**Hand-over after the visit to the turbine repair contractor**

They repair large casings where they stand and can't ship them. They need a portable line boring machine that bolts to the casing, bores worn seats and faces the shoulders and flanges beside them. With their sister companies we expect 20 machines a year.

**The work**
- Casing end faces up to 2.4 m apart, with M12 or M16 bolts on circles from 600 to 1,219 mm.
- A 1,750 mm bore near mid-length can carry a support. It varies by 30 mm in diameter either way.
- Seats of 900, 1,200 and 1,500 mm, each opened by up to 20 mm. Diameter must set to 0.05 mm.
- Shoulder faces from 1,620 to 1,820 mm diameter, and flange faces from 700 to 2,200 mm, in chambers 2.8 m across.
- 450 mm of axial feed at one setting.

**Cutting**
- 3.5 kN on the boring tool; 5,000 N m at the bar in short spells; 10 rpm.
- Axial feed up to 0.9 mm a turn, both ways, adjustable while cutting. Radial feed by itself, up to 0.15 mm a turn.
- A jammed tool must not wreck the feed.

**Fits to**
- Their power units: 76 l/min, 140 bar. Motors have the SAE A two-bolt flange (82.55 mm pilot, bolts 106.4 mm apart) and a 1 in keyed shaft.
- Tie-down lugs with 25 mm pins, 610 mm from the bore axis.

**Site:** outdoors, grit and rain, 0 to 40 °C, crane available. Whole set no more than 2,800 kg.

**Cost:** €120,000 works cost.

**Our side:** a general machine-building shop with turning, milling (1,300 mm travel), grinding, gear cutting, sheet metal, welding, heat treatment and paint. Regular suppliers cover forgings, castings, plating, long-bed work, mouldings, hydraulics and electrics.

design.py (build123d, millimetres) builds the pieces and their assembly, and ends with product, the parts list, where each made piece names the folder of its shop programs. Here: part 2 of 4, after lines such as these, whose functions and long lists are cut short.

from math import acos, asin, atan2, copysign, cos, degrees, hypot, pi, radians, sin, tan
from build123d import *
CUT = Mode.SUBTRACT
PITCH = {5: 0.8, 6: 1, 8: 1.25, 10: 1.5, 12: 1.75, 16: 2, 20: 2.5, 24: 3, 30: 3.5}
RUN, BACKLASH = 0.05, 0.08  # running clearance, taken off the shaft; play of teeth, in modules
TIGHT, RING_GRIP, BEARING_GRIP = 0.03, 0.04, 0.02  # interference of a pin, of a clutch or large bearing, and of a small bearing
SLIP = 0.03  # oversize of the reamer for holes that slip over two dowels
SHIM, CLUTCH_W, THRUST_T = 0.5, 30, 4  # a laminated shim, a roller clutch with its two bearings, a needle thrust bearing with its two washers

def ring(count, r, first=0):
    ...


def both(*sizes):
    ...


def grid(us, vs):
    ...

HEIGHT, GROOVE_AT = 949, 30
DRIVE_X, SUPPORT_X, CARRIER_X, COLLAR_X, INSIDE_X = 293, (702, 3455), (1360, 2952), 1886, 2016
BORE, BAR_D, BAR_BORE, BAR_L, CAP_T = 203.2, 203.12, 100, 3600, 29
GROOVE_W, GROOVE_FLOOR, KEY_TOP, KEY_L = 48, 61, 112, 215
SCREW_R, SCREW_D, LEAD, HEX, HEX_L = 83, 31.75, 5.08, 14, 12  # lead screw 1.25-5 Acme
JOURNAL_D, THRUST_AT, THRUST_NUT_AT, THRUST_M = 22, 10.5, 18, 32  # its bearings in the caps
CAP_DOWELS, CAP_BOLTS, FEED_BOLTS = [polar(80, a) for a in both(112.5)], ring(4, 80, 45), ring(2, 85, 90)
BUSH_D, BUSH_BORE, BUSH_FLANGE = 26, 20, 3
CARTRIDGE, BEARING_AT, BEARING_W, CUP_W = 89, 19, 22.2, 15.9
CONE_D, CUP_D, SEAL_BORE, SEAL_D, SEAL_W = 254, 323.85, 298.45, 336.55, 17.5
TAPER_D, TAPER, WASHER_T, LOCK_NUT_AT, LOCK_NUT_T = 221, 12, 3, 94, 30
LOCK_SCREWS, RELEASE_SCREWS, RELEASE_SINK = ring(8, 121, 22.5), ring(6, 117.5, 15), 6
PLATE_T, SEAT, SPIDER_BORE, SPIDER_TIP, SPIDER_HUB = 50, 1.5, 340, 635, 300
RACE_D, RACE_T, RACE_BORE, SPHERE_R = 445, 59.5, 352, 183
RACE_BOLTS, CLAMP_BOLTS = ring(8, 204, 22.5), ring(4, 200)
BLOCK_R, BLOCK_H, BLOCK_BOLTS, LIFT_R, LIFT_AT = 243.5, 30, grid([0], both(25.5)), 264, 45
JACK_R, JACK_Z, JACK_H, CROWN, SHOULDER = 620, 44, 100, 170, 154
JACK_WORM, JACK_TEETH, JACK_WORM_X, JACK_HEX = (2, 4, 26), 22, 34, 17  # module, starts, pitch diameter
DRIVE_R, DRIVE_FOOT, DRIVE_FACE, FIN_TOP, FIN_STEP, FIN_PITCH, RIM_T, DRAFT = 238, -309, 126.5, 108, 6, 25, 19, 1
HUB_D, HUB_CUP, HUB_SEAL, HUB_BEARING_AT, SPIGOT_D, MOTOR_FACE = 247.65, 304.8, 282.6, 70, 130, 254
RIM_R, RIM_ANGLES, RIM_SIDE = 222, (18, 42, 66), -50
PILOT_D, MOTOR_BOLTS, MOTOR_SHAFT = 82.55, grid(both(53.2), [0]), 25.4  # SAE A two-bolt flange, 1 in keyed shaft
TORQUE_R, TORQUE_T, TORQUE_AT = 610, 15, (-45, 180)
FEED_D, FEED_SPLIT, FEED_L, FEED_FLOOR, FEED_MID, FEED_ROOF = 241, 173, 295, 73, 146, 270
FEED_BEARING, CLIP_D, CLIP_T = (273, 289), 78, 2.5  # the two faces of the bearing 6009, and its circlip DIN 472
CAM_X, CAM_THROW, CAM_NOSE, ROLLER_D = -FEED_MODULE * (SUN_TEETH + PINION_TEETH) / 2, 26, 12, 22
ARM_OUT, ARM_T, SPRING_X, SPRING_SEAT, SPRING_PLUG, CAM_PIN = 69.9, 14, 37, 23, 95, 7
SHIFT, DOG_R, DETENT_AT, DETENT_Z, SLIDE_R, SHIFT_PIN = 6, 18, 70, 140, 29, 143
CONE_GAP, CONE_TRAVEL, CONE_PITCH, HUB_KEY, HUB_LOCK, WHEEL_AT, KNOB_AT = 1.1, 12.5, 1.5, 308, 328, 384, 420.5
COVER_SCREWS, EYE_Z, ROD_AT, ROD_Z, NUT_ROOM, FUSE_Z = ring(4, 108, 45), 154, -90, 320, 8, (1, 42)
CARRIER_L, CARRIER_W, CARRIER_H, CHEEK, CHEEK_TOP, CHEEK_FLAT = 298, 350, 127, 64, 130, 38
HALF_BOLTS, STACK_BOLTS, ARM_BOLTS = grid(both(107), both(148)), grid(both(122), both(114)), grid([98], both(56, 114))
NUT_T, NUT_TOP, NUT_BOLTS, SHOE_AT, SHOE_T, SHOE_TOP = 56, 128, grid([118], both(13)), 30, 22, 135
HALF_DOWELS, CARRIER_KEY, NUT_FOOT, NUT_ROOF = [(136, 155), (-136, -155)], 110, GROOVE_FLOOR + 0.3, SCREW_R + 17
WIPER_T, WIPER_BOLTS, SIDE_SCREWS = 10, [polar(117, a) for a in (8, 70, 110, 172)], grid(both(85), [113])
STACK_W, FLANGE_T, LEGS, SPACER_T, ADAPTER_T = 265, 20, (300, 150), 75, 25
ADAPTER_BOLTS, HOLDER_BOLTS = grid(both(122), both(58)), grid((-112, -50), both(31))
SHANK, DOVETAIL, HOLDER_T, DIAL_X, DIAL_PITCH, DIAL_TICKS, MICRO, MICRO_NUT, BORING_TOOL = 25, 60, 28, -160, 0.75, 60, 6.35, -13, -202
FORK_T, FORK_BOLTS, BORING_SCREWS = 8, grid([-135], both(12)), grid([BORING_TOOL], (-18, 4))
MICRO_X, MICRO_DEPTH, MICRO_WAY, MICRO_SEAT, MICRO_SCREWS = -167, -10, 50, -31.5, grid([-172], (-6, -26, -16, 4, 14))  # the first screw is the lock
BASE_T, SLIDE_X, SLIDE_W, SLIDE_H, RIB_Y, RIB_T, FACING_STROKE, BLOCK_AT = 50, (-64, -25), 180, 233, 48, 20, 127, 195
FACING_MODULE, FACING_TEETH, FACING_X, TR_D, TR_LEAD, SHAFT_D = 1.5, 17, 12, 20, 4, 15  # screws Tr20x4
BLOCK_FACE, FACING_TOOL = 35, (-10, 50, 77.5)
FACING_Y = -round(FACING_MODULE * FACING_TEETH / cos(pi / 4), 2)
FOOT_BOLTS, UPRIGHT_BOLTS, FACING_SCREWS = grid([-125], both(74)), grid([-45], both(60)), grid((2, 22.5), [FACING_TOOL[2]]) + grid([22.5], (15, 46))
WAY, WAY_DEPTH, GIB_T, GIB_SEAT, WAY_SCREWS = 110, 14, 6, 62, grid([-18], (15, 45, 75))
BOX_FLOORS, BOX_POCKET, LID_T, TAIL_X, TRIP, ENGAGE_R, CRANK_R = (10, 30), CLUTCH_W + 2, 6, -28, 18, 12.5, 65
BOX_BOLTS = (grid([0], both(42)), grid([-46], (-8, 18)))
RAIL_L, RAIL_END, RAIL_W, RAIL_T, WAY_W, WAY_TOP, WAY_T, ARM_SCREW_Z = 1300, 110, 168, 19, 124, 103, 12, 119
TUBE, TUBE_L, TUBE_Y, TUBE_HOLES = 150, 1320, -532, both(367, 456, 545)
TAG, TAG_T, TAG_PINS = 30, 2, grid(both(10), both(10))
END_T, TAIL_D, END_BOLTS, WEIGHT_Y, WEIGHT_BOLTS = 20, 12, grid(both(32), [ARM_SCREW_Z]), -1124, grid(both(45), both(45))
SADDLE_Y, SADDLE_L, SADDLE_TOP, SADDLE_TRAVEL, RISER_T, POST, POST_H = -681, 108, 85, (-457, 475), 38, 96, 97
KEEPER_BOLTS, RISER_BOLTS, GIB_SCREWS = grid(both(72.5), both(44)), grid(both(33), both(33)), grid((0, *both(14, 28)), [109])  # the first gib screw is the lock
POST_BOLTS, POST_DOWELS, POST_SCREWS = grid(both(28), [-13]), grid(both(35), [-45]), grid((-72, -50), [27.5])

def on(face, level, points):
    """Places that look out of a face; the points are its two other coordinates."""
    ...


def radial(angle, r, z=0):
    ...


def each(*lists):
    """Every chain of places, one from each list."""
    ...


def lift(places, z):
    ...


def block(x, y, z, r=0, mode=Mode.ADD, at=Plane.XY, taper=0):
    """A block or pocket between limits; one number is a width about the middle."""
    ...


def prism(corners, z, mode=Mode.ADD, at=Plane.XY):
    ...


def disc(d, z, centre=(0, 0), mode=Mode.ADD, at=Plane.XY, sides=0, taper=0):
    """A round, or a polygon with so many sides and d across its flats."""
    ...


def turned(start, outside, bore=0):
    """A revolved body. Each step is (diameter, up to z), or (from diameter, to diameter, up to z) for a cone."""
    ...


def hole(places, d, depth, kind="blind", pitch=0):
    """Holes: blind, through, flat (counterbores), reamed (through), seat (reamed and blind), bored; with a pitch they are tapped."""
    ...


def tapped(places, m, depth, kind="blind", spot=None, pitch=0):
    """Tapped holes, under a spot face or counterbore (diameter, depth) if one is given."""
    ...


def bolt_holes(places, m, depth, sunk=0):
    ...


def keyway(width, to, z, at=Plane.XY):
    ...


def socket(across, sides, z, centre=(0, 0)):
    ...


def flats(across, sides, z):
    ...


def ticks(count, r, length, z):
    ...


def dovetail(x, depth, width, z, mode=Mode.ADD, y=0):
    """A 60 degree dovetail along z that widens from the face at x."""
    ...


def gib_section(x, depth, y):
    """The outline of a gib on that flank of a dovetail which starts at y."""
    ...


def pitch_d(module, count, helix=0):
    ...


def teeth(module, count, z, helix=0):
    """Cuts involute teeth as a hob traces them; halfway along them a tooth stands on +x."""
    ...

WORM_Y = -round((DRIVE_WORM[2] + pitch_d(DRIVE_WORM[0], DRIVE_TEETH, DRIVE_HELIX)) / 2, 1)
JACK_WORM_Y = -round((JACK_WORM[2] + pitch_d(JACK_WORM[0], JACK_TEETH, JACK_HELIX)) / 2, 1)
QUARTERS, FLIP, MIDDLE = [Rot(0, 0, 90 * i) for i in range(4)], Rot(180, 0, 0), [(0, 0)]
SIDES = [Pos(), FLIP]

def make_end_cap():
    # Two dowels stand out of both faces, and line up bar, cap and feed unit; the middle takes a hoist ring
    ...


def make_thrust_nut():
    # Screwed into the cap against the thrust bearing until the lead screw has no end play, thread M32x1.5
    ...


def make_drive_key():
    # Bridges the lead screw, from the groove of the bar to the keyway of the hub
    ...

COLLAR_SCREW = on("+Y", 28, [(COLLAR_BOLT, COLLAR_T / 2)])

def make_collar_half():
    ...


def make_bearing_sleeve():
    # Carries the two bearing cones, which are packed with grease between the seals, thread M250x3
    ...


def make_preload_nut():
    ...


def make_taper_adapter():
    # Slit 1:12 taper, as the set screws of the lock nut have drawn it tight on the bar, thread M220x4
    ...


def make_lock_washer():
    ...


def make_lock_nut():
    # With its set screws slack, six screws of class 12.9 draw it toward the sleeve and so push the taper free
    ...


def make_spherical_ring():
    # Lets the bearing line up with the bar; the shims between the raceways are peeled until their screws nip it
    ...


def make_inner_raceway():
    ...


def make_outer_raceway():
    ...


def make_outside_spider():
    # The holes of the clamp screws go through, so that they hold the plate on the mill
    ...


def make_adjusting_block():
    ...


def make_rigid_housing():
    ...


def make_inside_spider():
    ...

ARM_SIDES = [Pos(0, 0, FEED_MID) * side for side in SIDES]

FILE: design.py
def make_output_shaft():
    # Keyed to the slide by a DIN 6885 key 6 x 6
    start, shoulder = FUSE_Z[1] + 0.5 - HEX_L, FUSE_Z[1] + 0.5
    with BuildPart() as p:
        turned(start, [(17, shoulder), (BUSH_BORE - RUN, FEED_MID - 22), (25 - RUN, FEED_MID + 22), (BUSH_BORE - RUN, FEED_L + 0.5)])
        flats(HEX, 6, (start, shoulder))
        block(6, (FEED_MID - 20, FEED_MID + 20), (9, 15), 2.99, CUT, Plane.YZ)
        tapped(on("+Z", FEED_L + 0.5, MIDDLE), 8, 16)
    return p.part


def make_shear_fuse():
    # Joins the output shaft to the lead screw; if the tool jams, its solid neck shears at 70 to 80 N m, under the clutches' 90
    low, high = FUSE_Z
    with BuildPart() as p:
        turned(low, [(22, (low + high) / 2 - 2), (11, (low + high) / 2 + 2), (22, high)])
        hole(on("-Z", low, MIDDLE) + on("+Z", high, MIDDLE), HEX, HEX_L + 2.5, "flat")
        socket(HEX, 6, (low, low + HEX_L))
        socket(HEX, 6, (high - HEX_L, high))
    return p.part


def make_feed_dial():
    with BuildPart() as p:
        turned(0, [(66, 8)], [(9, 4), (24, 8)])
        ticks(50, 29, 6, 8)
    return p.part


def make_adjusting_tube():
    # Moves the cones, and is keyed against turning
    with BuildPart() as p:
        turned(53, [(BUSH_BORE - RUN, 365)], 12)
        block(5.2, (SHIFT_PIN - SHIFT - 2.6, SHIFT_PIN + SHIFT + CONE_TRAVEL + 2.6), 30, 2.59, CUT, Plane.YZ)
        block(8.2, (HUB_KEY - 4, HUB_KEY + CONE_TRAVEL + 4), (-15, -7.5), 4.09, CUT, Plane.XZ)
    return p.part


def make_adjusting_cone():
    # Stops the fall of a ratchet arm, and so sets the feed
    with BuildPart() as p:
        turned(0, [(22.5, 37, 11), (37, 23)], BUSH_BORE)
        tapped([radial(90, 18.5, 17)], 6, 9, "through")
    return p.part


def make_adjusting_nut():
    with BuildPart() as p:
        turned(HUB_LOCK - 10, [(30 - RUN, HUB_LOCK - 4.1), (25, HUB_LOCK + 4.1), (30 - RUN, WHEEL_AT), (22 - RUN, WHEEL_AT + 30)])
        tapped(on("-Z", HUB_LOCK - 10, MIDDLE), 20, 52, pitch=CONE_PITCH)
        hole(on("+Z", WHEEL_AT + 30, MIDDLE), 10.1, 42, "through")
    return p.part


def make_shifter_disc():
    # Runs in the groove of the slide as that goes round the bar
    with BuildPart() as p:
        turned(SHIFT_PIN - 8, [(32, FEED_MID + 5.15), (116, FEED_MID + 11.85)], BUSH_BORE)
        hole([radial(0, 16, SHIFT_PIN)], 5 - TIGHT, 32, "reamed")
    return p.part


def make_shifter_rod():
    with BuildPart() as p:
        turned(SHIFT_PIN - 10, [(10, KNOB_AT), (6.4, KNOB_AT + 2), (8, KNOB_AT + 12)])
        hole([radial(0, 5, SHIFT_PIN)], 5, 10, "reamed")
    return p.part


def make_shifter_knob():
    with BuildPart() as p:
        turned(0, [(38, 10), (38, 34, 12)])
        tapped(on("+Z", 12, MIDDLE), 8, 12, "through")
    return p.part


def tube(d, bore, length):
    with BuildPart() as p:
        turned(0, [(d, length)], bore)
    return p.part


SPRINGS = {"arm": (9, 1.2, SPRING_PLUG - SPRING_SEAT), "detent": (7.5, 1.1, 13.5), "trip": (7, 0.9, 24)}  # outside, wire, fitted length


def coil(outside, wire, length):
    return tube(outside, outside - 2 * wire, length)


def make_arm_spring():
    return coil(*SPRINGS["arm"])


def make_detent_spring():
    return coil(*SPRINGS["detent"])


def make_trip_spring():
    return coil(*SPRINGS["trip"])


# ---- Carriers and stacks

END = CARRIER_L / 2
NUT_SEAT = Pos(END, 0, 0) * Plane.YZ.location * Rot(0, 0, 180 - GROOVE_AT)
SHOE_SEATS = [Pos(END, 0, 0) * Plane.YZ.location * Rot(0, 0, SHOE_AT), Pos(-END, 0, 0) * Rot(0, 0, 180) * Plane.YZ.location * Rot(0, 0, 180 - SHOE_AT)]
SHOE_SCREW, SHOE_BOLT = [radial(0, SHOE_TOP, -SHOE_T / 2)], [(SHOE_TOP - 15, 0)]
ENDS = [Pos(), Rot(0, 0, 180)]


def carrier_half(bore):
    # Dowelled to its mate, and bored and keywayed with it
    wide = CARRIER_W / 2
    prism([(-wide, 0), (wide, 0), (wide, CHEEK_FLAT), (CHEEK_TOP, CARRIER_H), (-CHEEK_TOP, CARRIER_H), (-wide, CHEEK_FLAT)], (-END, END), at=Plane.YZ)
    block(2 * CHEEK, 2 * CARRIER_W, (100, CARRIER_H), mode=CUT)
    for y in ((-103, 103), (124, CARRIER_W), (-CARRIER_W, -124)):
        block(2 * CHEEK, y, (0, CARRIER_H), 10, CUT)
    disc(bore, (-END, END), mode=CUT, at=Plane.YZ)
    keyway(GROOVE_W, CARRIER_KEY, (-CARRIER_L, 0), NUT_SEAT)
    block((0, NUT_TOP), GROOVE_W, (-NUT_T, 0), 10, CUT, NUT_SEAT)
    for seat in SHOE_SEATS:
        block((0, SHOE_TOP + 1), 36, (-SHOE_T, 0), 7, CUT, seat)
    tapped(each([NUT_SEAT], on("+Z", -NUT_T, NUT_BOLTS)), 8, 17)
    tapped(each(SHOE_SEATS, on("+Z", -SHOE_T, SHOE_BOLT)), 5, 12)
    tapped(each(SHOE_SEATS, lift(SHOE_SCREW, 42)), 10, 20, "through", (12, 21))
    tapped(on("+Z", CARRIER_H, STACK_BOLTS), 20, 29)
    tapped(each(ENDS, on("+Z", CARRIER_H, ARM_BOLTS)), 16, 26)
    tapped(each(ENDS, on("+X", END, WIPER_BOLTS)), 6, 13)
    tapped(each(ENDS, on("+X", END, SIDE_SCREWS)), 12, 25, "through", (16, END - CHEEK - 25))


def make_carrier_body(bore=BORE):
    with BuildPart() as p:
        carrier_half(bore)
        hole(on("-Z", 0, HALF_DOWELS), 12 - TIGHT, 16, "seat")
        tapped(on("-Z", 0, HALF_BOLTS), 20, 36)
    return p.part


def make_carrier_cap(bore=BORE):
    with BuildPart() as p:
        carrier_half(bore)
        hole(on("-Z", 0, [(x, -y) for x, y in HALF_DOWELS]), 12 + SLIP, 16, "seat")
        for x, y in HALF_BOLTS:
            block((x - 17, x + 17), (y - 16.5 * y / abs(y), 2 * y), (CHEEK_FLAT + 8, CARRIER_H), 16, CUT)
        bolt_holes(on("+Z", CHEEK_FLAT + 8, HALF_BOLTS), 20, CHEEK_FLAT + 8)
    return p.part


def make_lead_nut():
    # Thread 1.25-5 Acme; its tail keys both cheeks of the carrier to the groove, and keeps the nut from tipping under the feed force
    screw, corner = [(SCREW_R, 0)], 6.5
    with BuildPart() as p:
        block((NUT_FOOT, CARRIER_KEY - 0.2), GROOVE_W - RUN, (-CARRIER_L, 0))
        block((SCREW_R, NUT_TOP - 0.1), GROOVE_W - RUN, (-NUT_T, 0), 10)
        block(34, (-END - corner, -NUT_T), (NUT_FOOT, NUT_ROOF), corner, CUT, Plane.YZ)
        hole(on("-Z", -CARRIER_L, screw), 33, END + 1, "flat")
        tapped(on("+Z", 0, screw), SCREW_D, NUT_T + corner, "through", pitch=LEAD)
        bolt_holes(on("+Z", 0, NUT_BOLTS), 8, NUT_T, 9)
    return p.part


def make_shoe():
    # One in each cheek is set against the bar to take up the play of the carrier
    with BuildPart() as p:
        block((80, SHOE_TOP), 35.9, (-SHOE_T, -0.5), 7)
        disc(BORE, (-SHOE_T, 0), mode=CUT)
        bolt_holes(on("+Z", -0.5, SHOE_BOLT), 5, SHOE_T - 0.5, 6)
    return p.part


def make_wiper():
    with BuildPart() as p:
        disc(256, (0, WIPER_T))
        disc(BORE + 0.4, (0, WIPER_T), mode=CUT)
        block(300, (-150, 0.5), (0, WIPER_T), mode=CUT)
        bolt_holes(on("+Z", WIPER_T, WIPER_BOLTS), 6, WIPER_T, 6)
    return p.part


def make_arm_clamp():
    # Relieved between its toe and its heel, so that the screws squeeze the rail
    with BuildPart() as p:
        block((77, 129), 264, (0, 38))
        block((77, RAIL_W / 2 + 0.5), 264, (0, RAIL_T), mode=CUT)
        block((77, 119), 264, (0, 1), mode=CUT)
        bolt_holes(on("+Z", 38, ARM_BOLTS), 16, 38, 16)
    return p.part


def leg_flange():
    block(CARRIER_L, STACK_W, (0, FLANGE_T), 15)
    block(160, 160, (0, FLANGE_T), 30, CUT)


def make_leg_foot():
    with BuildPart() as p:
        leg_flange()
        bolt_holes(on("-Z", 0, STACK_BOLTS), 20, FLANGE_T)
    return p.part


def make_leg_head():
    with BuildPart() as p:
        leg_flange()
        tapped(on("+Z", FLANGE_T, STACK_BOLTS), 20, FLANGE_T, "through")
    return p.part


LEG_TUBE, ARM_TUBE = (200, 10, 20), (TUBE, 12, 24)  # side, wall, corner


def box_tube(side, wall, corner, z):
    block(side, side, z, corner)
    block(side - 2 * wall, side - 2 * wall, z, corner - wall, CUT)


def make_long_leg():
    with BuildPart() as p:
        box_tube(*LEG_TUBE, (FLANGE_T, LEGS[0] - FLANGE_T))
    return p.part


def make_short_leg():
    with BuildPart() as p:
        box_tube(*LEG_TUBE, (FLANGE_T, LEGS[1] - FLANGE_T))
    return p.part


def make_spacer_block():
    with BuildPart() as p:
        block(CARRIER_L, STACK_W, (0, SPACER_T), 15)
        for place in ENDS:
            block(152, (STACK_W / 2 - 52, STACK_W), (0, 51), 10, CUT, place)
        bolt_holes(on("+Z", SPACER_T, STACK_BOLTS), 20, SPACER_T, 45)
        tapped(on("+Z", SPACER_T, ADAPTER_BOLTS), 16, 30)
    return p.part


def make_adapter_plate():
    with BuildPart() as p:
        block(CARRIER_L, 164, (0, ADAPTER_T - 6), 6)
        block(CARRIER_L, 150, (0, ADAPTER_T), 6)
        bolt_holes(on("+Z", ADAPTER_T, ADAPTER_BOLTS), 16, ADAPTER_T, 16)
        tapped(on("+Z", ADAPTER_T, HOLDER_BOLTS), 10, ADAPTER_T, "through")
    return p.part

# ---- Boring head

def make_boring_holder():
    z, dial = (-32, HOLDER_T), [(DIAL_X, 0)]
    with BuildPart() as p:
        block((MICRO_X, -25), 84, (0, HOLDER_T))
        block((MICRO_X, -END), 84, z)
        dovetail(MICRO_X, MICRO_DEPTH, MICRO_WAY, z)
        block(14.2, (MICRO_NUT - MICRO - 7, MICRO_NUT + MICRO + 7), (MICRO_X + MICRO_DEPTH, -END), 7.09, CUT, Plane.YZ)
        block((-125, -15), 24, (HOLDER_T - 3, HOLDER_T), 7, CUT)
        hole(on("+Z", HOLDER_T, dial), 26, 4, "flat")
        hole(on("+Z", HOLDER_T - 4, dial), 10.1, HOLDER_T + 28, "through")
        bolt_holes(on("+Z", HOLDER_T, HOLDER_BOLTS), 10, HOLDER_T, 10)
        tapped(on("+Z", HOLDER_T, FORK_BOLTS), 5, 10)
    return p.part

def make_boring_carriage():
    z, room = (-32, HOLDER_T), GIB_T + 0.3
    with BuildPart() as p:
        prism([(-45, z[0]), (45, z[0]), (45, 18), (30, z[1]), (-30, z[1]), (-45, 18)], (-225, MICRO_X - RUN), at=Plane.YZ)
        dovetail(MICRO_X, MICRO_DEPTH - 0.2, MICRO_WAY + room, z, CUT, (RUN - room) / 2)
        hole(on("+Z", HOLDER_T, [(BORING_TOOL, 0)]), SHANK, HOLDER_T - z[0], "through")
        socket(SHANK + 0.1, 4, z, (BORING_TOOL, 0))
        hole(on("+X", MICRO_X + MICRO_DEPTH - 0.2, [(0, MICRO_NUT)]), 14, 10, "bored")
        tapped(on("-Y", -45, BORING_SCREWS), 10, 45 - SHANK / 2, "through")
        tapped(on("-Y", -45, MICRO_SCREWS), 6, 13, "through")
    return p.part


MICRO_GIB = gib_section(MICRO_X, MICRO_DEPTH, -MICRO_WAY / 2)


def make_boring_gib():
    # Four screws set its drag and the fifth locks it; the cut presses on the other, solid flank
    with BuildPart() as p:
        prism(MICRO_GIB, (-32, HOLDER_T))
        hole(on("-Y", MICRO_SEAT - 5, MICRO_SCREWS), 6.1, 5, "flat")
    return p.part


def make_dial_screw():
    top = HOLDER_T + FORK_T + 8
    with BuildPart() as p:
        turned(-30, [(10, 2), (8.5, 5), (10, HOLDER_T - 4), (25.8, HOLDER_T - 0.03), (18, HOLDER_T + FORK_T + 0.5), (32, top)])
        ticks(DIAL_TICKS, 14, 3, top)
        hole(on("+Z", top, MIDDLE), 5, 9, "flat")
        socket(5, 6, (top - 6, top))
    return p.part


def make_dial_nut():
    # Its stem sits in a bore of the carriage, thread M10x0.75
    with BuildPart() as p:
        turned(-187 - DIAL_X, [(14 - 0.03, 10)])
        tapped([radial(0, 7)], 10, 14, "through", pitch=DIAL_PITCH)
    return p.part


def make_dial_fork():
    with BuildPart() as p:
        block((DIAL_X - 6, -125), 40, (0, FORK_T), 2)
        block((DIAL_X - 30, DIAL_X + 9.4), 18.8, (0, FORK_T), 9.39, CUT)
        bolt_holes(on("+Z", FORK_T, FORK_BOLTS), 5, FORK_T)
        ticks(1, DIAL_X + 20, 7, FORK_T)
    return p.part


# ---- Facing head and the two feed boxes

BASE_NIPPLE = on("-Y", -STACK_W / 2, [(FACING_X, BASE_T / 4)])


def make_facing_base():
    # The room of the gears is filled with grease through a nipple
    mid, roof = BASE_T / 2, BASE_T / 2 + 8 + THRUST_T + 2 * RUN
    with BuildPart() as p:
        block(CARRIER_L, STACK_W, (0, BASE_T))
        for x, y in STACK_BOLTS:
            block((x - 17, x + 17), (y - 17 * y / abs(y), 2 * y), (mid, BASE_T), 16, CUT)
        block((FACING_X - 8.1, FACING_X + 20.1), 53, (0, 46), 6.5, CUT)
        block((FACING_X - 22, 62), (FACING_Y - 25, FACING_Y + 21), (0, roof), 12, CUT)
        bolt_holes(on("+Z", mid, STACK_BOLTS), 20, mid)
        bolt_holes(on("-Z", 0, FOOT_BOLTS + UPRIGHT_BOLTS), 16, BASE_T, 17)
        hole(on("+Z", BASE_T, [(FACING_X, FACING_Y)]), SHAFT_D, BASE_T - roof, "reamed")
        hole(on("-X", -END, [(0, mid)]), SHAFT_D, END + FACING_X - 8, "reamed")
        hole(on("+X", END, [(0, mid)]), SHAFT_D, END - FACING_X - 20, "reamed")
        tapped(BASE_NIPPLE, 10, 9, pitch=1)
        hole(lift(BASE_NIPPLE, -9), 9, STACK_W / 2 + FACING_Y - 34, "through")
        tapped(on("-X", -END, [(y, mid) for _, y in BOX_BOLTS[0]]), 6, 16)
    return p.part


def make_facing_slide():
    with BuildPart() as p:
        block(SLIDE_X, SLIDE_W, (0, SLIDE_H))
        dovetail(SLIDE_X[1], WAY_DEPTH, WAY, (0, SLIDE_H))
        tapped(on("-Z", 0, UPRIGHT_BOLTS), 16, 22)
    return p.part


def make_slide_foot():
    with BuildPart() as p:
        block((-END, SLIDE_X[0]), SLIDE_W, (0, FLANGE_T))
        tapped(on("-Z", 0, FOOT_BOLTS), 16, FLANGE_T, "through")
    return p.part


def make_slide_rib():
    with BuildPart() as p:
        prism([(SLIDE_X[0], FLANGE_T), (SLIDE_X[0], 200), (SLIDE_X[0] - 5, 200), (-END + 6, FLANGE_T + 5), (-END + 6, FLANGE_T)], both(RIB_T / 2))
    return p.part


def make_tool_block():
    # The slot in its outer end points the tool along the bar, at the face to be cut; the one in its front takes a tool for grooving a bore
    _, y, z = FACING_TOOL
    with BuildPart() as p:
        block((SLIDE_X[1] + RUN, BLOCK_FACE), SLIDE_W, (0, 90))
        dovetail(SLIDE_X[1], WAY_DEPTH + 0.2, WAY + 2 * GIB_T + 0.5, (0, 90), CUT)
        for x, start in ((SLIDE_X[1] + WAY_DEPTH, z - SHANK / 2), (BLOCK_FACE - SHANK, 0)):
            block((x, BLOCK_FACE), (y - SHANK / 2, y + SHANK / 2 + 0.5), (start, 90), mode=CUT)
        tapped(on("+Z", 90, [(FACING_X, FACING_Y)]), TR_D, 45, "through", (21, 45), TR_LEAD)
        tapped(on("+Y", SLIDE_W / 2, FACING_SCREWS), 10, SLIDE_W / 2 - y - SHANK / 2, "through")
        tapped(on("+Y", SLIDE_W / 2, WAY_SCREWS) + on("-Y", -SLIDE_W / 2, WAY_SCREWS), 6, 27, "through")
    return p.part


WAY_GIB = gib_section(SLIDE_X[1], WAY_DEPTH, (WAY + RUN) / 2)


def make_facing_gib():
    # One on each flank takes up the play of the tool block
    with BuildPart() as p:
        prism(WAY_GIB, (0, 90))
        hole(on("+Y", GIB_SEAT + 5, WAY_SCREWS), 6.1, 5, "flat")
    return p.part


def make_facing_screw():
    # Its collar and its gear each bear on a needle thrust bearing
    collar, end = BLOCK_AT - FACING_STROKE, BLOCK_AT + 90
    with BuildPart() as p:
        turned(5, [(SHAFT_D - RUN, BASE_T + THRUST_T), (34, collar), (15, collar + 8), (TR_D, end)])
        hole([radial(0, SHAFT_D / 2, BASE_T / 2 - 14)], 5, SHAFT_D, "reamed")
        tapped(on("+Z", end, MIDDLE), 8, 17)
    return p.part


def make_helical_gear():
    # Case-hardened; two of them cross at right angles between shaft and screw
    with BuildPart() as p:
        turned(-8, [(pitch_d(FACING_MODULE, FACING_TEETH, 45) + 2 * FACING_MODULE, 8), (26, 20)], SHAFT_D)
        teeth(FACING_MODULE, FACING_TEETH, (-8, 8), 45)
        hole([radial(0, 13, 14)], 5 - TIGHT, 26, "reamed")
    return p.part


CRANK_Z = BOX_POCKET + LID_T + 20  # above the floor of a feed box, with room for the fingers


def make_facing_shaft():
    crank = BOX_FLOORS[0] + CRANK_Z
    with BuildPart() as p:
        turned(-END - 60, [(SHAFT_D - RUN, crank + 12)])
        flats(10, 4, (crank, crank + 12))
        hole([radial(0, SHAFT_D / 2, -END - FACING_X - 14)], 5, SHAFT_D, "reamed")
    return p.part


def box_outline(kind, z):
    block(110, 84, z, 8) if kind else disc(96, z)
    hole(on("+Z", z[1], MIDDLE), 25, z[1] - z[0], "reamed")
    bolt_holes(on("+Z", z[1], BOX_BOLTS[kind]), 6, z[1] - z[0])


TAIL = [(TAIL_X, BOX_POCKET / 2)]
HANDS = [Pos(), Pos(0, 0, BOX_POCKET) * FLIP]  # the two trip rods are struck from opposite sides


def feed_box(kind):
    with BuildPart() as p:
        box_outline(kind, (-BOX_FLOORS[kind], BOX_POCKET))
        disc(72, (0, BOX_POCKET), mode=CUT)
        prism([(20, 12), (70, 10), (70, -33), (20, -19)], (0, BOX_POCKET), CUT, Plane(HANDS[kind]))
        tapped(each([HANDS[kind]], on("+Y", 46, TAIL)), 10, 23, "through", (13, 9))
        tapped(each([HANDS[kind]], on("-Y", -46, TAIL)), 8, 20, "through", (12, 12))
    return p.part


def make_round_box():
    return feed_box(0)


def make_square_box():
    return feed_box(1)


def make_round_lid():
    with BuildPart() as p:
        box_outline(0, (0, LID_T))
    return p.part


def make_square_lid():
    with BuildPart() as p:
        box_outline(1, (0, LID_T))
    return p.part


def make_trip_ratchet():
    # Rocked by the trip rod, it turns the arbor through a roller clutch with bearings HFL 2530
    with BuildPart() as p:
        with BuildSketch(Plane.XY.offset(1)) as outline:
            Circle(23)
            Rectangle(42, 18, align=(Align.MIN, Align.CENTER))
            Rectangle(6 - TAIL_X, 10, align=(Align.MAX, Align.CENTER))
            fillet(outline.vertices().filter_by(lambda v: abs(hypot(v.X, v.Y) - 23) < 0.01), 2.6)
        extrude(amount=BOX_POCKET - 2)
        hole(on("+Z", BOX_POCKET - 1, MIDDLE), 32 - RING_GRIP, BOX_POCKET - 2, "reamed")
        tapped(on("+X", 42, [(0, BOX_POCKET / 2)]), 12, 15)
        hole(on("+Y", 5, TAIL), 8, 2, "flat")
    return p.part


def make_trip_rod():
    with BuildPart() as p:
        turned(0, [(12, 109), (12, 10, 110)])
    return p.part


def make_arbor():
    # The shear pin of the crank enters one of its holes for the tripped feed
    with BuildPart() as p:
        turned(0.5 - BOX_FLOORS[0], [(25 - 0.03, BOX_POCKET + LID_T + 0.1), (34, CRANK_Z - 0.1)], SHAFT_D)
        hole(on("+Z", CRANK_Z - 0.1, ring(6, ENGAGE_R, 90)), 3.2, 5, "flat")
    return p.part


def make_crank():
    with BuildPart() as p:
        with BuildSketch() as outline:
            Circle(17)
            with Locations((-CRANK_R / 2, 0)):
                SlotCenterToCenter(CRANK_R, 18)
            fillet(outline.vertices().filter_by(lambda v: -17 < v.X < 0), 10)
        extrude(amount=12)
        hole(on("+Z", 12, MIDDLE), 10, 12, "through")
        socket(10, 4, (0, 12))
        hole(on("+Z", 12, [(0, ENGAGE_R)]), 3 - TIGHT, 12, "reamed")
        tapped(on("+Z", 12, [(-CRANK_R, 0)]), 8, 12, "through")
        tapped([radial(0, 17, 6)], 5, 12, "through")
    return p.part


# ---- Arms

RAIL_Y, RAIL_BACK = (RAIL_END - RAIL_L, RAIL_END), CARRIER_H + RAIL_T
TAG_SEAT = on("-X", -TUBE / 2, [(-33, -46)])


def make_arm_tube():
    half, flat = TUBE_L / 2, TUBE / 2
    with BuildPart() as p:
        box_tube(*ARM_TUBE, (-half, half))
        prism([(-flat, -half), (flat, TUBE - half), (flat, half - TUBE), (-flat, half)], both(TUBE), Mode.INTERSECT, Plane.YZ)
        for face, x in (("-X", -flat), ("+X", flat)):
            hole(on(face, x, grid([-30], TUBE_HOLES) + [(-42, 0)]), 10, ARM_TUBE[1], "through")
        tapped(on("+Y", flat, MIDDLE), 10, ARM_TUBE[1], "through")
        hole(each(TAG_SEAT, on("+Z", 0, TAG_PINS)), 2.5, 6)
    return p.part


def make_mass_plate():
    with BuildPart() as p:
        block(TAG, TAG, (0, TAG_T), 2)
        hole(on("+Z", TAG_T, TAG_PINS), 2.7, TAG_T, "through")
    return p.part


def rail():
    block(RAIL_W, RAIL_Y, (CARRIER_H, RAIL_BACK))
    block(WAY_W, RAIL_Y, (WAY_TOP, CARRIER_H))


def make_weight_rail():
    # Two rows of holes let the counterweight be moved in steps of 90
    with BuildPart() as p:
        rail()
        tapped(each([Pos(0, WEIGHT_Y + 180 * i) for i in range(5)], on("-Z", WAY_TOP, WEIGHT_BOLTS)), 12, 24)
    return p.part


def make_slide_rail():
    with BuildPart() as p:
        rail()
        block(32, RAIL_Y, (WAY_TOP, ARM_SCREW_Z + 17), mode=CUT)
        for side in (-1, 1):
            block((side * 51, side * WAY_W), RAIL_Y, (WAY_TOP + WAY_T, CARRIER_H), mode=CUT)
        tapped(on("-Y", RAIL_Y[0], END_BOLTS) + on("+Y", RAIL_Y[1], END_BOLTS), 8, 18)
    return p.part


def make_counterweight():
    with BuildPart() as p:
        block(152, 132, (0, WAY_TOP))
        chamfer(p.edges().filter_by(Axis.Z), 12)
        bolt_holes(on("-Z", 0, WEIGHT_BOLTS), 12, WAY_TOP, 13)
        tapped(on("-Y", -66, [(0, WAY_TOP / 2)]), 10, 20)
    return p.part


def rail_end(bore):
    block(108, (WAY_TOP + 0.5 - ARM_SCREW_Z, RAIL_BACK - 0.5 - ARM_SCREW_Z), (0, END_T), 3)
    hole(on("+Z", END_T, MIDDLE), bore, END_T, "reamed")
    bolt_holes(on("+Z", END_T, [(x, 0) for x, _ in END_BOLTS]), 8, END_T, 9)


def make_end_block():
    with BuildPart() as p:
        rail_end(SHAFT_D)
        tapped(on("+Z", END_T, BOX_BOLTS[1]), 6, END_T, "through")
    return p.part


def make_thrust_block():
    # Holds the arm's screw between two needle thrust bearings, whose play a lock nut takes up
    with BuildPart() as p:
        rail_end(TAIL_D)
    return p.part


UNDER_WAY = WAY_TOP + WAY_T + RUN


def make_saddle():
    with BuildPart() as p:
        block(160, SADDLE_L, (SADDLE_TOP, UNDER_WAY), 4)
        block((-WAY_W / 2 - 3.05, WAY_W / 2 + RUN), SADDLE_L, (WAY_TOP, UNDER_WAY), mode=CUT)
        hole(on("+Z", WAY_TOP, MIDDLE), 20, WAY_TOP - SADDLE_TOP, "reamed")
        tapped(on("+Z", WAY_TOP, RISER_BOLTS), 10, WAY_TOP - SADDLE_TOP, "through")
        bolt_holes(on("+Z", UNDER_WAY, KEEPER_BOLTS), 8, UNDER_WAY - SADDLE_TOP)
        tapped(on("-X", -80, GIB_SCREWS), 5, 15, "through")
    return p.part


def make_keeper():
    with BuildPart() as p:
        block((52, 80), SADDLE_L, (0, 11), 4)
        tapped(on("+Z", 11, KEEPER_BOLTS[2:]), 8, 11, "through")
    return p.part


def make_gib():
    # Four screws set it to drag more than the saddle weighs, and the fifth locks it for boring
    with BuildPart() as p:
        block(SADDLE_L, WAY_T - 0.5, (0, 3))
        hole(on("+Z", 3, [(y, 0) for y, _ in GIB_SCREWS]), 5.1, 1, "flat")
    return p.part


def make_saddle_nut():
    # Thread Tr20x4
    with BuildPart() as p:
        block(30, 50, (WAY_TOP, ARM_SCREW_Z + 16))
        disc(20 - 0.03, (WAY_TOP - 15, WAY_TOP))
        tapped(on("+Y", 25, [(0, ARM_SCREW_Z)]), TR_D, 50, "through", pitch=TR_LEAD)
    return p.part


def make_riser():
    with BuildPart() as p:
        block(100, 100, (0, RISER_T))
        chamfer(p.edges().filter_by(Axis.Z), 8)
        bolt_holes(on("+Z", RISER_T, RISER_BOLTS), 10, RISER_T, 13)
        tapped(on("+Z", RISER_T, MIDDLE), 20, RISER_T, "through")
    return p.part


def make_tool_post():
    with BuildPart() as p:
        block(POST, POST, (-POST_H, 0), 4)
        bolt_holes(on("+Z", 0, MIDDLE), 20, POST_H)
        tapped(on("+Z", 0, ring(2, 52, 45)), 6, 12)
        tapped(on("+Y", POST / 2, POST_BOLTS), 12, 22)
        hole(on("+Y", POST / 2, POST_DOWELS), 10 - TIGHT, 16, "seat")
    return p.part


def make_tool_holder():
    with BuildPart() as p:
        prism([(-74, 0), (61, 0), (61, 40), (-88, 40), (-88, 14)], (-64, 0))
        block((-88, 61), (40 - SHANK, 40), (-52, -52 + SHANK + 0.5), mode=CUT)
        bolt_holes(on("+Y", 40, POST_BOLTS), 12, 40, 13)
        hole(on("-Y", 0, POST_DOWELS), 10, 15, "reamed")
        tapped(on("+Z", 0, POST_SCREWS), 10, 27, "through")
    return p.part


# ---- Bought parts

HEADS = {5: (8.5, 4), 6: (10, 5), 8: (13, 6), 10: (16, 8), 12: (18, 10), 16: (24, 14), 20: (30, 17)}  # head, key


def standard(name):
    """A cap screw, set screw, hexagon bolt or dowel, by its designation."""
    norm, size = name.split()
    d, length = map(int, size.lstrip("M").split("x"))
    with BuildPart() as p:
        if norm == "ISO2338":
            disc(d, (0, length))
            return p.part
        disc(d, (-length, 0))
        if norm == "ISO4762":
            disc(HEADS[d][0], (0, d))
            socket(HEADS[d][1], 6, (0.45 * d, d))
        elif norm == "ISO4017":
            disc(1.5 * d, (0, 0.625 * d), sides=6)
        else:
            socket(d / 2, 6, (-0.39 * min(length, 2.5 * d), 0))
    return p.part


def revolved(start, outside, bore=0):
    with BuildPart() as p:
        turned(start, outside, bore)
    return p.part


def cone(bore, big, small, width):
    return revolved(0, [(big, small, width)], bore)


def cup(outside, big, small, width, cup_width):
    return revolved(width - cup_width, [(outside, width)], [(small + (big - small) * cup_width / width + 0.04, small + 0.04, width)])


def nut(m, across, height):
    with BuildPart() as p:
        disc(across, (0, height), sides=6)
        disc(m, (0, height), mode=CUT)
    return p.part


def make_boring_bar():
    # One piece, bought grooved, ground and chromed from a long-bed shop, as it is too long for the lathe and the mill
    with BuildPart() as p:
        turned(-BAR_L, [(BAR_D, 0)], BAR_BORE)
        block((GROOVE_FLOOR, BORE), GROOVE_W, (-BAR_L, 0), mode=CUT)
        for face, level in (("+Z", 0), ("-Z", -BAR_L)):
            hole(on(face, level, CAP_DOWELS), 10.2, 18)
            tapped(on(face, level, CAP_BOLTS), 10, 20)
    return p.part


def make_lead_screw():
    # Bought as rolled stock with finished ends, as it is too long for the lathe
    near, far, journal, out = CAP_T, -BAR_L - CAP_T, JOURNAL_D - RUN, HEX_L + 0.5
    with BuildPart() as p:
        turned(far - out, [(17 - RUN, -BAR_L - THRUST_AT), (journal, 2 - BAR_L), (SCREW_D, -2), (journal, THRUST_AT), (17 - RUN, near + out)])
        flats(HEX, 6, (near, near + out))
        flats(HEX, 6, (far - out, far))
    return p.part


TAIL_NUT = -RAIL_L - END_T - THRUST_T


def make_arm_screw():
    # Bought as rolled stock with finished ends, as it is too long for the lathe
    crank = END_T + BOX_FLOORS[1] + CRANK_Z
    with BuildPart() as p:
        turned(TAIL_NUT - 18, [(TAIL_D, TAIL_NUT + 3), (TAIL_D - RUN, THRUST_T - RAIL_L), (TR_D, -2), (SHAFT_D - RUN, crank + 12)])
        flats(10, 4, (crank, crank + 12))
    return p.part


def eye_bolt(m, length, outside, inside):
    with BuildPart() as p:
        turned(-length, [(m, 0), (inside, 0.6 * inside, 0.4 * inside)])
        with Locations(Pos(0, 0, outside / 2) * Rot(0, 90, 0)):
            Torus((outside + inside) / 4, (outside - inside) / 4)
    return p.part


def make_hoist_ring():
    with BuildPart() as p:
        turned(-12, [(10, 0), (32, 20), (16, 30)])
        with BuildLine(Plane.XZ) as bail:
            Line((-17, 8), (-17, 50))
            ThreePointArc((-17, 50), (0, 67), (17, 50))
            Line((17, 50), (17, 8))
        with BuildSketch(Plane((-17, 0, 8))):
            Circle(5)
        sweep(path=bail.line)
    return p.part


def make_support_ring():
    # Its bail is drawn toward the rim of the spider, as the crane pulls it
    with BuildPart() as p:
        turned(-30, [(20, 0), (64, 34), (32, 48)])
        with BuildLine(Plane.XY.offset(17)) as bail:
            Line((0, -34), (72, -34))
            ThreePointArc((72, -34), (106, 0), (72, 34))
            Line((72, 34), (0, 34))
        with BuildSketch(Plane((0, -34, 17), z_dir=(1, 0, 0))):
            Circle(8)
        sweep(path=bail.line)
    return p.part


def make_motor():
    with BuildPart() as p:
        block(134, 96, (0, 14), 30)
        disc(PILOT_D - RUN, (-6, 0))
        disc(84, (14, 75))
        block(76, (0, 58), (22, 72), 6)
        turned(75, [(104, 88), (108, 100), (105, 102), (108, 177), (108, 104, 179)])
        disc(MOTOR_SHAFT, (-6, 10), mode=CUT)
        disc(36, (10, 30), mode=CUT)
        bolt_holes(on("+Z", 14, MOTOR_BOLTS), 12, 14)
        hole(on("+Y", 58, grid(both(20), [47])), 22.2, 14, "flat")  # ports 7/8-14 UNF O-ring boss
    return p.part


def make_motor_shaft():
    with BuildPart() as p:
        turned(-45, [(MOTOR_SHAFT - 0.03, 10.05), (35.9, 29.95)])
        block((0, 15.4), 6.33, (-45, -15))
    return p.part

def make_handwheel():
    with BuildPart() as p:
        disc(40, (0, 30))
        with Locations((0, 0, 24)):
            Torus(61, 9)
        for place in QUARTERS:
            block((0, 60), 14, (19, 27), at=place)
        disc(22, (0, 30), mode=CUT)
        hole([radial(0, 20, 7)], 6, 10, "through")
    return p.part


def cutting_tool(length):
    with BuildPart() as p:
        block(SHANK, SHANK, (0, length))
        prism([(-13, length), (-13, length - 14), (12, length)], both(13), CUT, Plane.YZ)
        prism([(-13, length), (-13, length - 4), (12.5, length)], both(13), CUT, Plane.XZ)
    return p.part


def plug(head, height, key=0):
    """A fitting M16x1.5 with a hexagon, or with a round head and a socket."""
    with BuildPart() as p:
        disc(16, (-11, 0))
        disc(head, (0, height), sides=0 if key else 6)
        socket(key, 6, (height - 6, height)) if key else None
    return p.part

def make_circlip():
    with BuildPart() as p:
        turned(0, [(CLIP_D, CLIP_T)], 65)
        block((0, CLIP_D), 18, (0, CLIP_T), mode=CUT)
    return p.part


def make_key():
    with BuildPart() as p:
        block(6, 40, (9, 15), 2.99, at=Plane.YZ)
    return p.part


def thread(male, d, pitch, start, end):
    """A thread between two points, or between two heights on the piece's own axis."""
    start, end = [[0, 0, v] if isinstance(v, (int, float)) else list(v) for v in (start, end)]
    return {"male": male, "d": d, "pitch": pitch, "from": start, "to": end}


THREADS = {
    "Bearing sleeve": [thread(True, 250, 3, CARTRIDGE - 15, CARTRIDGE)], "Preload nut": [thread(False, 250, 3, 0, BEARING_AT - 1)],
    "Taper adapter": [thread(True, 220, 4, CARTRIDGE + 7, LOCK_NUT_AT + LOCK_NUT_T + 1)], "Lock nut": [thread(False, 220, 4, 0, LOCK_NUT_T)],
    "Jackscrew": [thread(True, 24, 3, 78, 150)], "Jaw": [thread(False, 24, 3, 0, 86)],
    "Worm gland": [thread(True, 33, 1.5, -20, -3)],
    "Centring block": [thread(False, 33, 1.5, (JACK_WORM_X, JACK_WORM_Y, JACK_H - JACK_Z), (JACK_WORM_X, JACK_WORM_Y, JACK_H - JACK_Z - 24))],
    "Adjusting tube": [thread(True, 20, CONE_PITCH, 315, 365)], "Adjusting nut": [thread(False, 20, CONE_PITCH, HUB_LOCK - 10, HUB_LOCK + 42)],
    "Shifter rod": [thread(True, 8, 1.25, KNOB_AT + 2, KNOB_AT + 12)], "Shifter knob": [thread(False, 8, 1.25, 0, 12)],
    "Thrust nut": [thread(True, THRUST_M, 1.5, THRUST_NUT_AT + 2.5, CAP_T - 0.5)], "End cap": [thread(False, THRUST_M, 1.5, (SCREW_R, 0, CAP_T), (SCREW_R, 0, CAP_T - 13))],
    "Trip rod": [thread(True, 12, 1.75, 0, 15)], "Trip ratchet": [thread(False, 12, 1.75, (42, 0, BOX_POCKET / 2), (27, 0, BOX_POCKET / 2))],
    "Dial screw": [thread(True, 10, DIAL_PITCH, -30, 2)], "Dial nut": [thread(False, 10, DIAL_PITCH, (-7, 0, 0), (7, 0, 0))],
    "Facing screw": [thread(True, TR_D, TR_LEAD, BLOCK_AT - FACING_STROKE + 8, BLOCK_AT + 90)],
    "Tool block": [thread(False, TR_D, TR_LEAD, (FACING_X, FACING_Y, 0), (FACING_X, FACING_Y, 45))],
    "Lead nut": [thread(False, SCREW_D, LEAD, (SCREW_R, 0, -NUT_T), (SCREW_R, 0, 0))],
    "Saddle nut": [thread(False, TR_D, TR_LEAD, (0, -25, ARM_SCREW_Z), (0, 25, ARM_SCREW_Z))]}

# Material and finish
STEEL, ALLOY = ("steel C45", "zinc steel"), ("alloy steel 42CrMo4", "steel")
PAINTED, PLATED, SHEET = ("structural steel S355", "light grey paint"), ("structural steel S355", "zinc steel"), ("steel DC01", "light grey paint")
ANODISED, CAST, WIRE = ("aluminium 6061-T6", "aluminium"), ("aluminium A356", "aluminium"), ("spring steel", "steel")
CASED = ("case-hardening steel 16MnCr5", "steel")
BRONZE, BRASS, IRON = ("phosphor bronze", "bronze"), ("brass C360", "brass"), ("cast iron", "steel")
DUCTILE = ("ductile iron", "steel")  # EN-GJS-500-7


# ---- Places

def at(x, turn=0):
    """A frame on the bar's axis: z toward the feed end, x turned up from the level by so much."""
    return Plane((0, x, HEIGHT), x_dir=(1, 0, 0), z_dir=(0, -1, 0)).location * Rot(0, 0, turn)


def z(*heights):
    return [Pos(0, 0, h) for h in heights]


ABOUT_Y, ALONG_X = Rot(0, 180, 0), Rot(0, 90, 0)
CAPS, FEED = [at(0, GROOVE_AT), at(BAR_L, GROOVE_AT) * FLIP], [at(-CAP_T, GROOVE_AT)]
SCREW_ENDS = each(CAPS, [Pos(SCREW_R, 0)])
COLLARS = each([at(COLLAR_X, 90)], ENDS)
OUTSIDE, INSIDE = [at(SUPPORT_X[0]), at(SUPPORT_X[1]) * ABOUT_Y], [at(INSIDE_X)]
BLOCKS, SUPPORT_RINGS = each(OUTSIDE, QUARTERS, [Pos(BLOCK_R, 0, SEAT)]), each(OUTSIDE, [Rot(0, 0, LIFT_AT) * Pos(LIFT_R, 0, SEAT)])
CARTRIDGES = lift(OUTSIDE, RACE_T + (SHIM - CARTRIDGE) / 2) + INSIDE
SLEEVES = [place * Rot(0, 0, turn) for place, turn in zip(CARTRIDGES, (GROOVE_AT, 180 - GROOVE_AT, GROOVE_AT))]
PAIRS = each(CARTRIDGES, [Pos(), Pos(0, 0, CARTRIDGE) * FLIP])
SPIDER_LEGS = each(INSIDE, QUARTERS)
JACKS = each(SPIDER_LEGS, [Pos(JACK_R, 0, PLATE_T + JACK_Z)])
JACK_AXES, JACK_WORMS = each(JACKS, [ALONG_X * Rot(0, 0, -90)]), each(JACKS, [Pos(JACK_WORM_X, JACK_WORM_Y) * Rot(0, 0, 90)])
JACK_COVERS = each(JACKS, on("-X", 0, MIDDLE))
DRIVE, HUB = [at(DRIVE_X)], [at(DRIVE_X, GROOVE_AT)]
HALVES = each(DRIVE, [Pos(), ABOUT_Y])
WORM_ENDS = each(HALVES, [Pos(0, WORM_Y) * ALONG_X])
WORM, MOTOR_SEATS = each(WORM_ENDS[:1], [Rot(0, 0, 90)]), lift(WORM_ENDS, MOTOR_FACE)
TORQUE_ARMS = [DRIVE[0] * Rot(0, 0, a) * FLIP * Pos(0, 0, DRIVE_FACE + i * TORQUE_T) for i, a in enumerate(TORQUE_AT)]
RINGS, CLEVIS = lift(each(HUB, SIDES), DRIVE_FACE), each(DRIVE, [Pos(0, RIM_R)])
OUTPUT = each(FEED, [Pos(SCREW_R, 0)])
BUSHINGS, CAMS = [each(FEED, ARM_SIDES, [Pos(x, 0)]) for x in (SCREW_R, CAM_X)]
ARMS, BACKSTOPS = lift(BUSHINGS, ARM_OUT), lift(BUSHINGS, FEED_MID - FEED_FLOOR)
CARRIERS = [Pos(0, x, HEIGHT) * Rot(0, 0, 90) for x in CARRIER_X]
STACKS, BEAMS = each(CARRIERS[:1], SIDES), each(CARRIERS[1:], SIDES)
SHOES, WIPERS = each(CARRIERS, SHOE_SEATS), each(BEAMS, ENDS, on("+X", END, MIDDLE))
SPACER_AT = CARRIER_H + sum(LEGS)
FEET = lift(STACKS, CARRIER_H), lift(STACKS, CARRIER_H + LEGS[0])
ADAPTER, FACING = lift(STACKS[:1], SPACER_AT + SPACER_T), lift(STACKS[1:], SPACER_AT + SPACER_T)
BORING, SLIDE, TOOL_BLOCK = lift(ADAPTER, ADAPTER_T), lift(FACING, BASE_T), lift(FACING, BLOCK_AT)
WAY_GIBS = each(TOOL_BLOCK, [Pos(), Pos(0, 0, 90) * FLIP])
DIAL, FACING_SCREW = each(BORING, [Pos(DIAL_X, 0)]), each(FACING, [Pos(FACING_X, FACING_Y)])
FACING_SHAFT = each(FACING, [Plane((-END, 0, BASE_T / 2), x_dir=(0, 0, 1), z_dir=(-1, 0, 0)).location])
GEARS = [FACING_SHAFT[0] * Pos(0, 0, -END - FACING_X) * FLIP, FACING_SCREW[0] * Pos(0, 0, BASE_T / 2) * ABOUT_Y]
RAIL_ENDS = each(BEAMS[1:], [Plane((0, y, ARM_SCREW_Z), x_dir=(-way, 0, 0), z_dir=(0, way, 0)).location for y, way in zip(RAIL_Y[::-1], (1, -1))])
BOXES = lift(FACING_SHAFT, BOX_FLOORS[0]) + lift(RAIL_ENDS[:1], END_T + BOX_FLOORS[1])
TRIPS = [box * hand for box, hand in zip(BOXES, HANDS)]
ARBORS = [BOXES[0], BOXES[1] * Rot(0, 0, 90)]
CRANKS = lift(ARBORS, CRANK_Z)
TUBES = each(BEAMS, [Pos(0, TUBE_Y, RAIL_BACK + TUBE / 2) * Rot(90, 0, 0)])
TAGS = each(TUBES, TAG_SEAT)
WEIGHT, SADDLE = each(BEAMS[:1], [Pos(0, WEIGHT_Y)]), each(BEAMS[1:], [Pos(0, SADDLE_Y)])
RISER = each(SADDLE, [Pos(0, 0, SADDLE_TOP) * FLIP])
TOOL_POST = lift(RISER, RISER_T + POST_H)
TOOL_HOLDER = each(TOOL_POST, [Pos(0, POST / 2)])
TOOLS = each(BORING, [Pos(BORING_TOOL, 0, -32)]) + each(TOOL_HOLDER, on("-X", -13, [(27.5, -39.5)]))
BALL_AT = SLIDE_R + 3.47

pieces, places, bodies = {}, {}, {"frame": []}


def lay(name, entry, shape, where, body):
    """Copies of a piece, shared out evenly among the bodies that are named."""
    pieces[name], owners = entry, body.split(", ")
    for i, place in enumerate(where):
        places[f"{name}-{i + 1}"] = place
        bodies.setdefault(owners[i * len(owners) // len(where)], []).append(f"{name}-{i + 1}")
    return [place * shape for place in where]


def made(make, stuff, where, body="frame"):
    name = make.__name__[5:].replace("_", " ").capitalize()
    return lay(name, {"folder": make.__name__[5:], "material": stuff[0], "finish": stuff[1], "threads": THREADS.get(name, [])}, make(), where, body)


def bought(name, sold_as, where, body="frame", shape=None, **more):
    return lay(name, {"bought": sold_as, **({"material": "steel", "finish": "steel", **more} if shape else {})}, shape or standard(sold_as), where, body)


def numbered(body):
    return ", ".join(f"{body} {i}" for i in (1, 2, 3, 4))


if __name__ == "__main__":
    NEAR, FAR, BOTH, CRANKED = "near carrier", "far carrier", "near carrier, far carrier", "facing crank, arm crank"
    SEAL, BUSH = {"material": "rubber NBR", "finish": "black rubber"}, {"material": "bronze", "finish": "bronze"}
    BAR_THREADS = [thread(False, 10, PITCH[10], (*p, end), (*p, end + deep)) for p in CAP_BOLTS for end, deep in ((0, -20), (-BAR_L, 20))]
    PLUG, NIPPLE = {"threads": [thread(True, 16, 1.5, -11, 0)]}, {"threads": [thread(True, 10, 1, -7, 0)]}
    bush, nipple = revolved(-17, [(BUSH_D, 0), (32, BUSH_FLANGE)], BUSH_BORE), revolved(-7, [(10, 0), (12, 5), (6.5, 12)])
    assembly = Compound(children=[
        *bought("Boring bar", "hard-chromed hollow boring bar 8 in x 3600, ground, with its groove", CAPS[:1], "bar", make_boring_bar(), material=ALLOY[0], finish="chrome", threads=BAR_THREADS),  # Boring bar
        *made(make_end_cap, STEEL, CAPS, "bar"),  # End cap
        *bought("Cap screw", "ISO4762 M10x35", each(CAPS, on("+Z", CAP_T - 11, CAP_BOLTS)), "bar"),  # Cap screw
        *bought("Cap dowel", "ISO2338 10x60", each(CAPS, on("+Z", CAP_T / 2 - 30, CAP_DOWELS)), "bar"),  # Cap dowel
        *bought("Cap bush", "bronze bush 22 x 26 x 10", SCREW_ENDS, "bar", tube(BUSH_D, JOURNAL_D, 10), **BUSH),  # Cap bush
        *bought("Cap thrust bearing", "needle thrust bearing AXK 1730 with two washers LS 1730", lift(SCREW_ENDS, THRUST_AT), "feed", tube(30, 17, THRUST_NUT_AT - THRUST_AT)),  # Cap thrust bearing
        *made(make_thrust_nut, STEEL, SCREW_ENDS, "bar"),  # Thrust nut
        *bought("Lead screw", "rolled lead screw 1.25-5 Acme x 3683, ends finished", SCREW_ENDS[:1], "feed", make_lead_screw(), threads=[thread(True, SCREW_D, LEAD, 4 - BAR_L, -4)]),  # Lead screw
        *made(make_drive_key, ALLOY, HUB, "bar"),  # Drive key
        *made(make_collar_half, STEEL, COLLARS, "bar"),  # Collar half
        *bought("Collar screw", "ISO4762 M12x50", each(COLLARS, COLLAR_SCREW), "bar"),  # Collar screw

        *made(make_spherical_ring, STEEL, CARTRIDGES[:2]),  # Spherical ring
        *made(make_rigid_housing, STEEL, INSIDE),  # Rigid housing
        *bought("Support cone", "tapered roller bearing 254 x 323.85 x 22.2", lift(PAIRS, BEARING_AT), "bar", cone(CONE_D, 300, 292, BEARING_W)),  # Support cone
        *bought("Support cup", "tapered roller bearing 254 x 323.85 x 22.2", lift(PAIRS, BEARING_AT), "frame", cup(CUP_D, 300, 292, BEARING_W, CUP_W)),  # Support cup
        *bought("Support seal", "shaft seal 298.45 x 336.55 x 17.5 NBR", PAIRS, "frame", tube(SEAL_D, SEAL_BORE, SEAL_W), **SEAL),  # Support seal
        *made(make_bearing_sleeve, ALLOY, SLEEVES, "bar"),  # Bearing sleeve
        *made(make_preload_nut, STEEL, lift(SLEEVES, CARTRIDGE - BEARING_AT), "bar"),  # Preload nut
        *made(make_taper_adapter, ALLOY, SLEEVES, "bar"),  # Taper adapter
        *made(make_lock_washer, PLATED, lift(SLEEVES, CARTRIDGE), "bar"),  # Lock washer
        *made(make_lock_nut, STEEL, lift(SLEEVES, LOCK_NUT_AT), "bar"),  # Lock nut
        *bought("Taper screw", "ISO4026 M10x35", each(SLEEVES, on("+Z", CARTRIDGE + WASHER_T + 35, LOCK_SCREWS)), "bar"),  # Taper screw
        *bought("Release screw", "ISO4762 M6x40", each(SLEEVES, on("+Z", LOCK_NUT_AT + LOCK_NUT_T - RELEASE_SINK, RELEASE_SCREWS)), "bar"),  # Release screw
        *made(make_outside_spider, PAINTED, OUTSIDE),  # Outside spider
        *made(make_inner_raceway, PLATED, each(lift(OUTSIDE, RACE_T), [FLIP])),  # Inner raceway
        *bought("Raceway shim", "laminated shim 13 x 19 x 0.5", each(OUTSIDE, on("+Z", RACE_T, RACE_BOLTS)), "frame", tube(19, 13, SHIM)),  # Raceway shim
        *made(make_outer_raceway, PLATED, lift(OUTSIDE, RACE_T + SHIM)),  # Outer raceway
        *bought("Raceway screw", "ISO4762 M12x75", each(OUTSIDE, on("+Z", 2 * RACE_T + SHIM - 13, RACE_BOLTS))),  # Raceway screw
        *bought("Clamp washer", "heavy washer 17 x 44 x 6", each(OUTSIDE, on("+Z", 2 * RACE_T + SHIM, CLAMP_BOLTS)), "frame", tube(44, 17, 6)),  # Clamp washer
        *bought("Clamp screw", "ISO4762 M16x160", each(OUTSIDE, on("+Z", 2 * RACE_T + SHIM + 6, CLAMP_BOLTS))),  # Clamp screw
        *made(make_adjusting_block, STEEL, BLOCKS),  # Adjusting block
        *bought("Block screw", "ISO4762 M10x40", each(BLOCKS, on("+Z", BLOCK_H - 10, BLOCK_BOLTS))),  # Block screw
        *bought("Centring screw", "ISO4026 M20x35", each(BLOCKS, on("+X", RACE_D / 2 + 35 - BLOCK_R, [(0, BLOCK_H / 2)]))),  # Centring screw
        *bought("Support ring", "swivel hoist ring M20, 2 t at any angle", SUPPORT_RINGS, "frame", make_support_ring(), finish="zinc steel", threads=[thread(True, 20, 2.5, -30, 0)]),  # Support ring

        *made(make_inside_spider, PAINTED, INSIDE),  # Inside spider
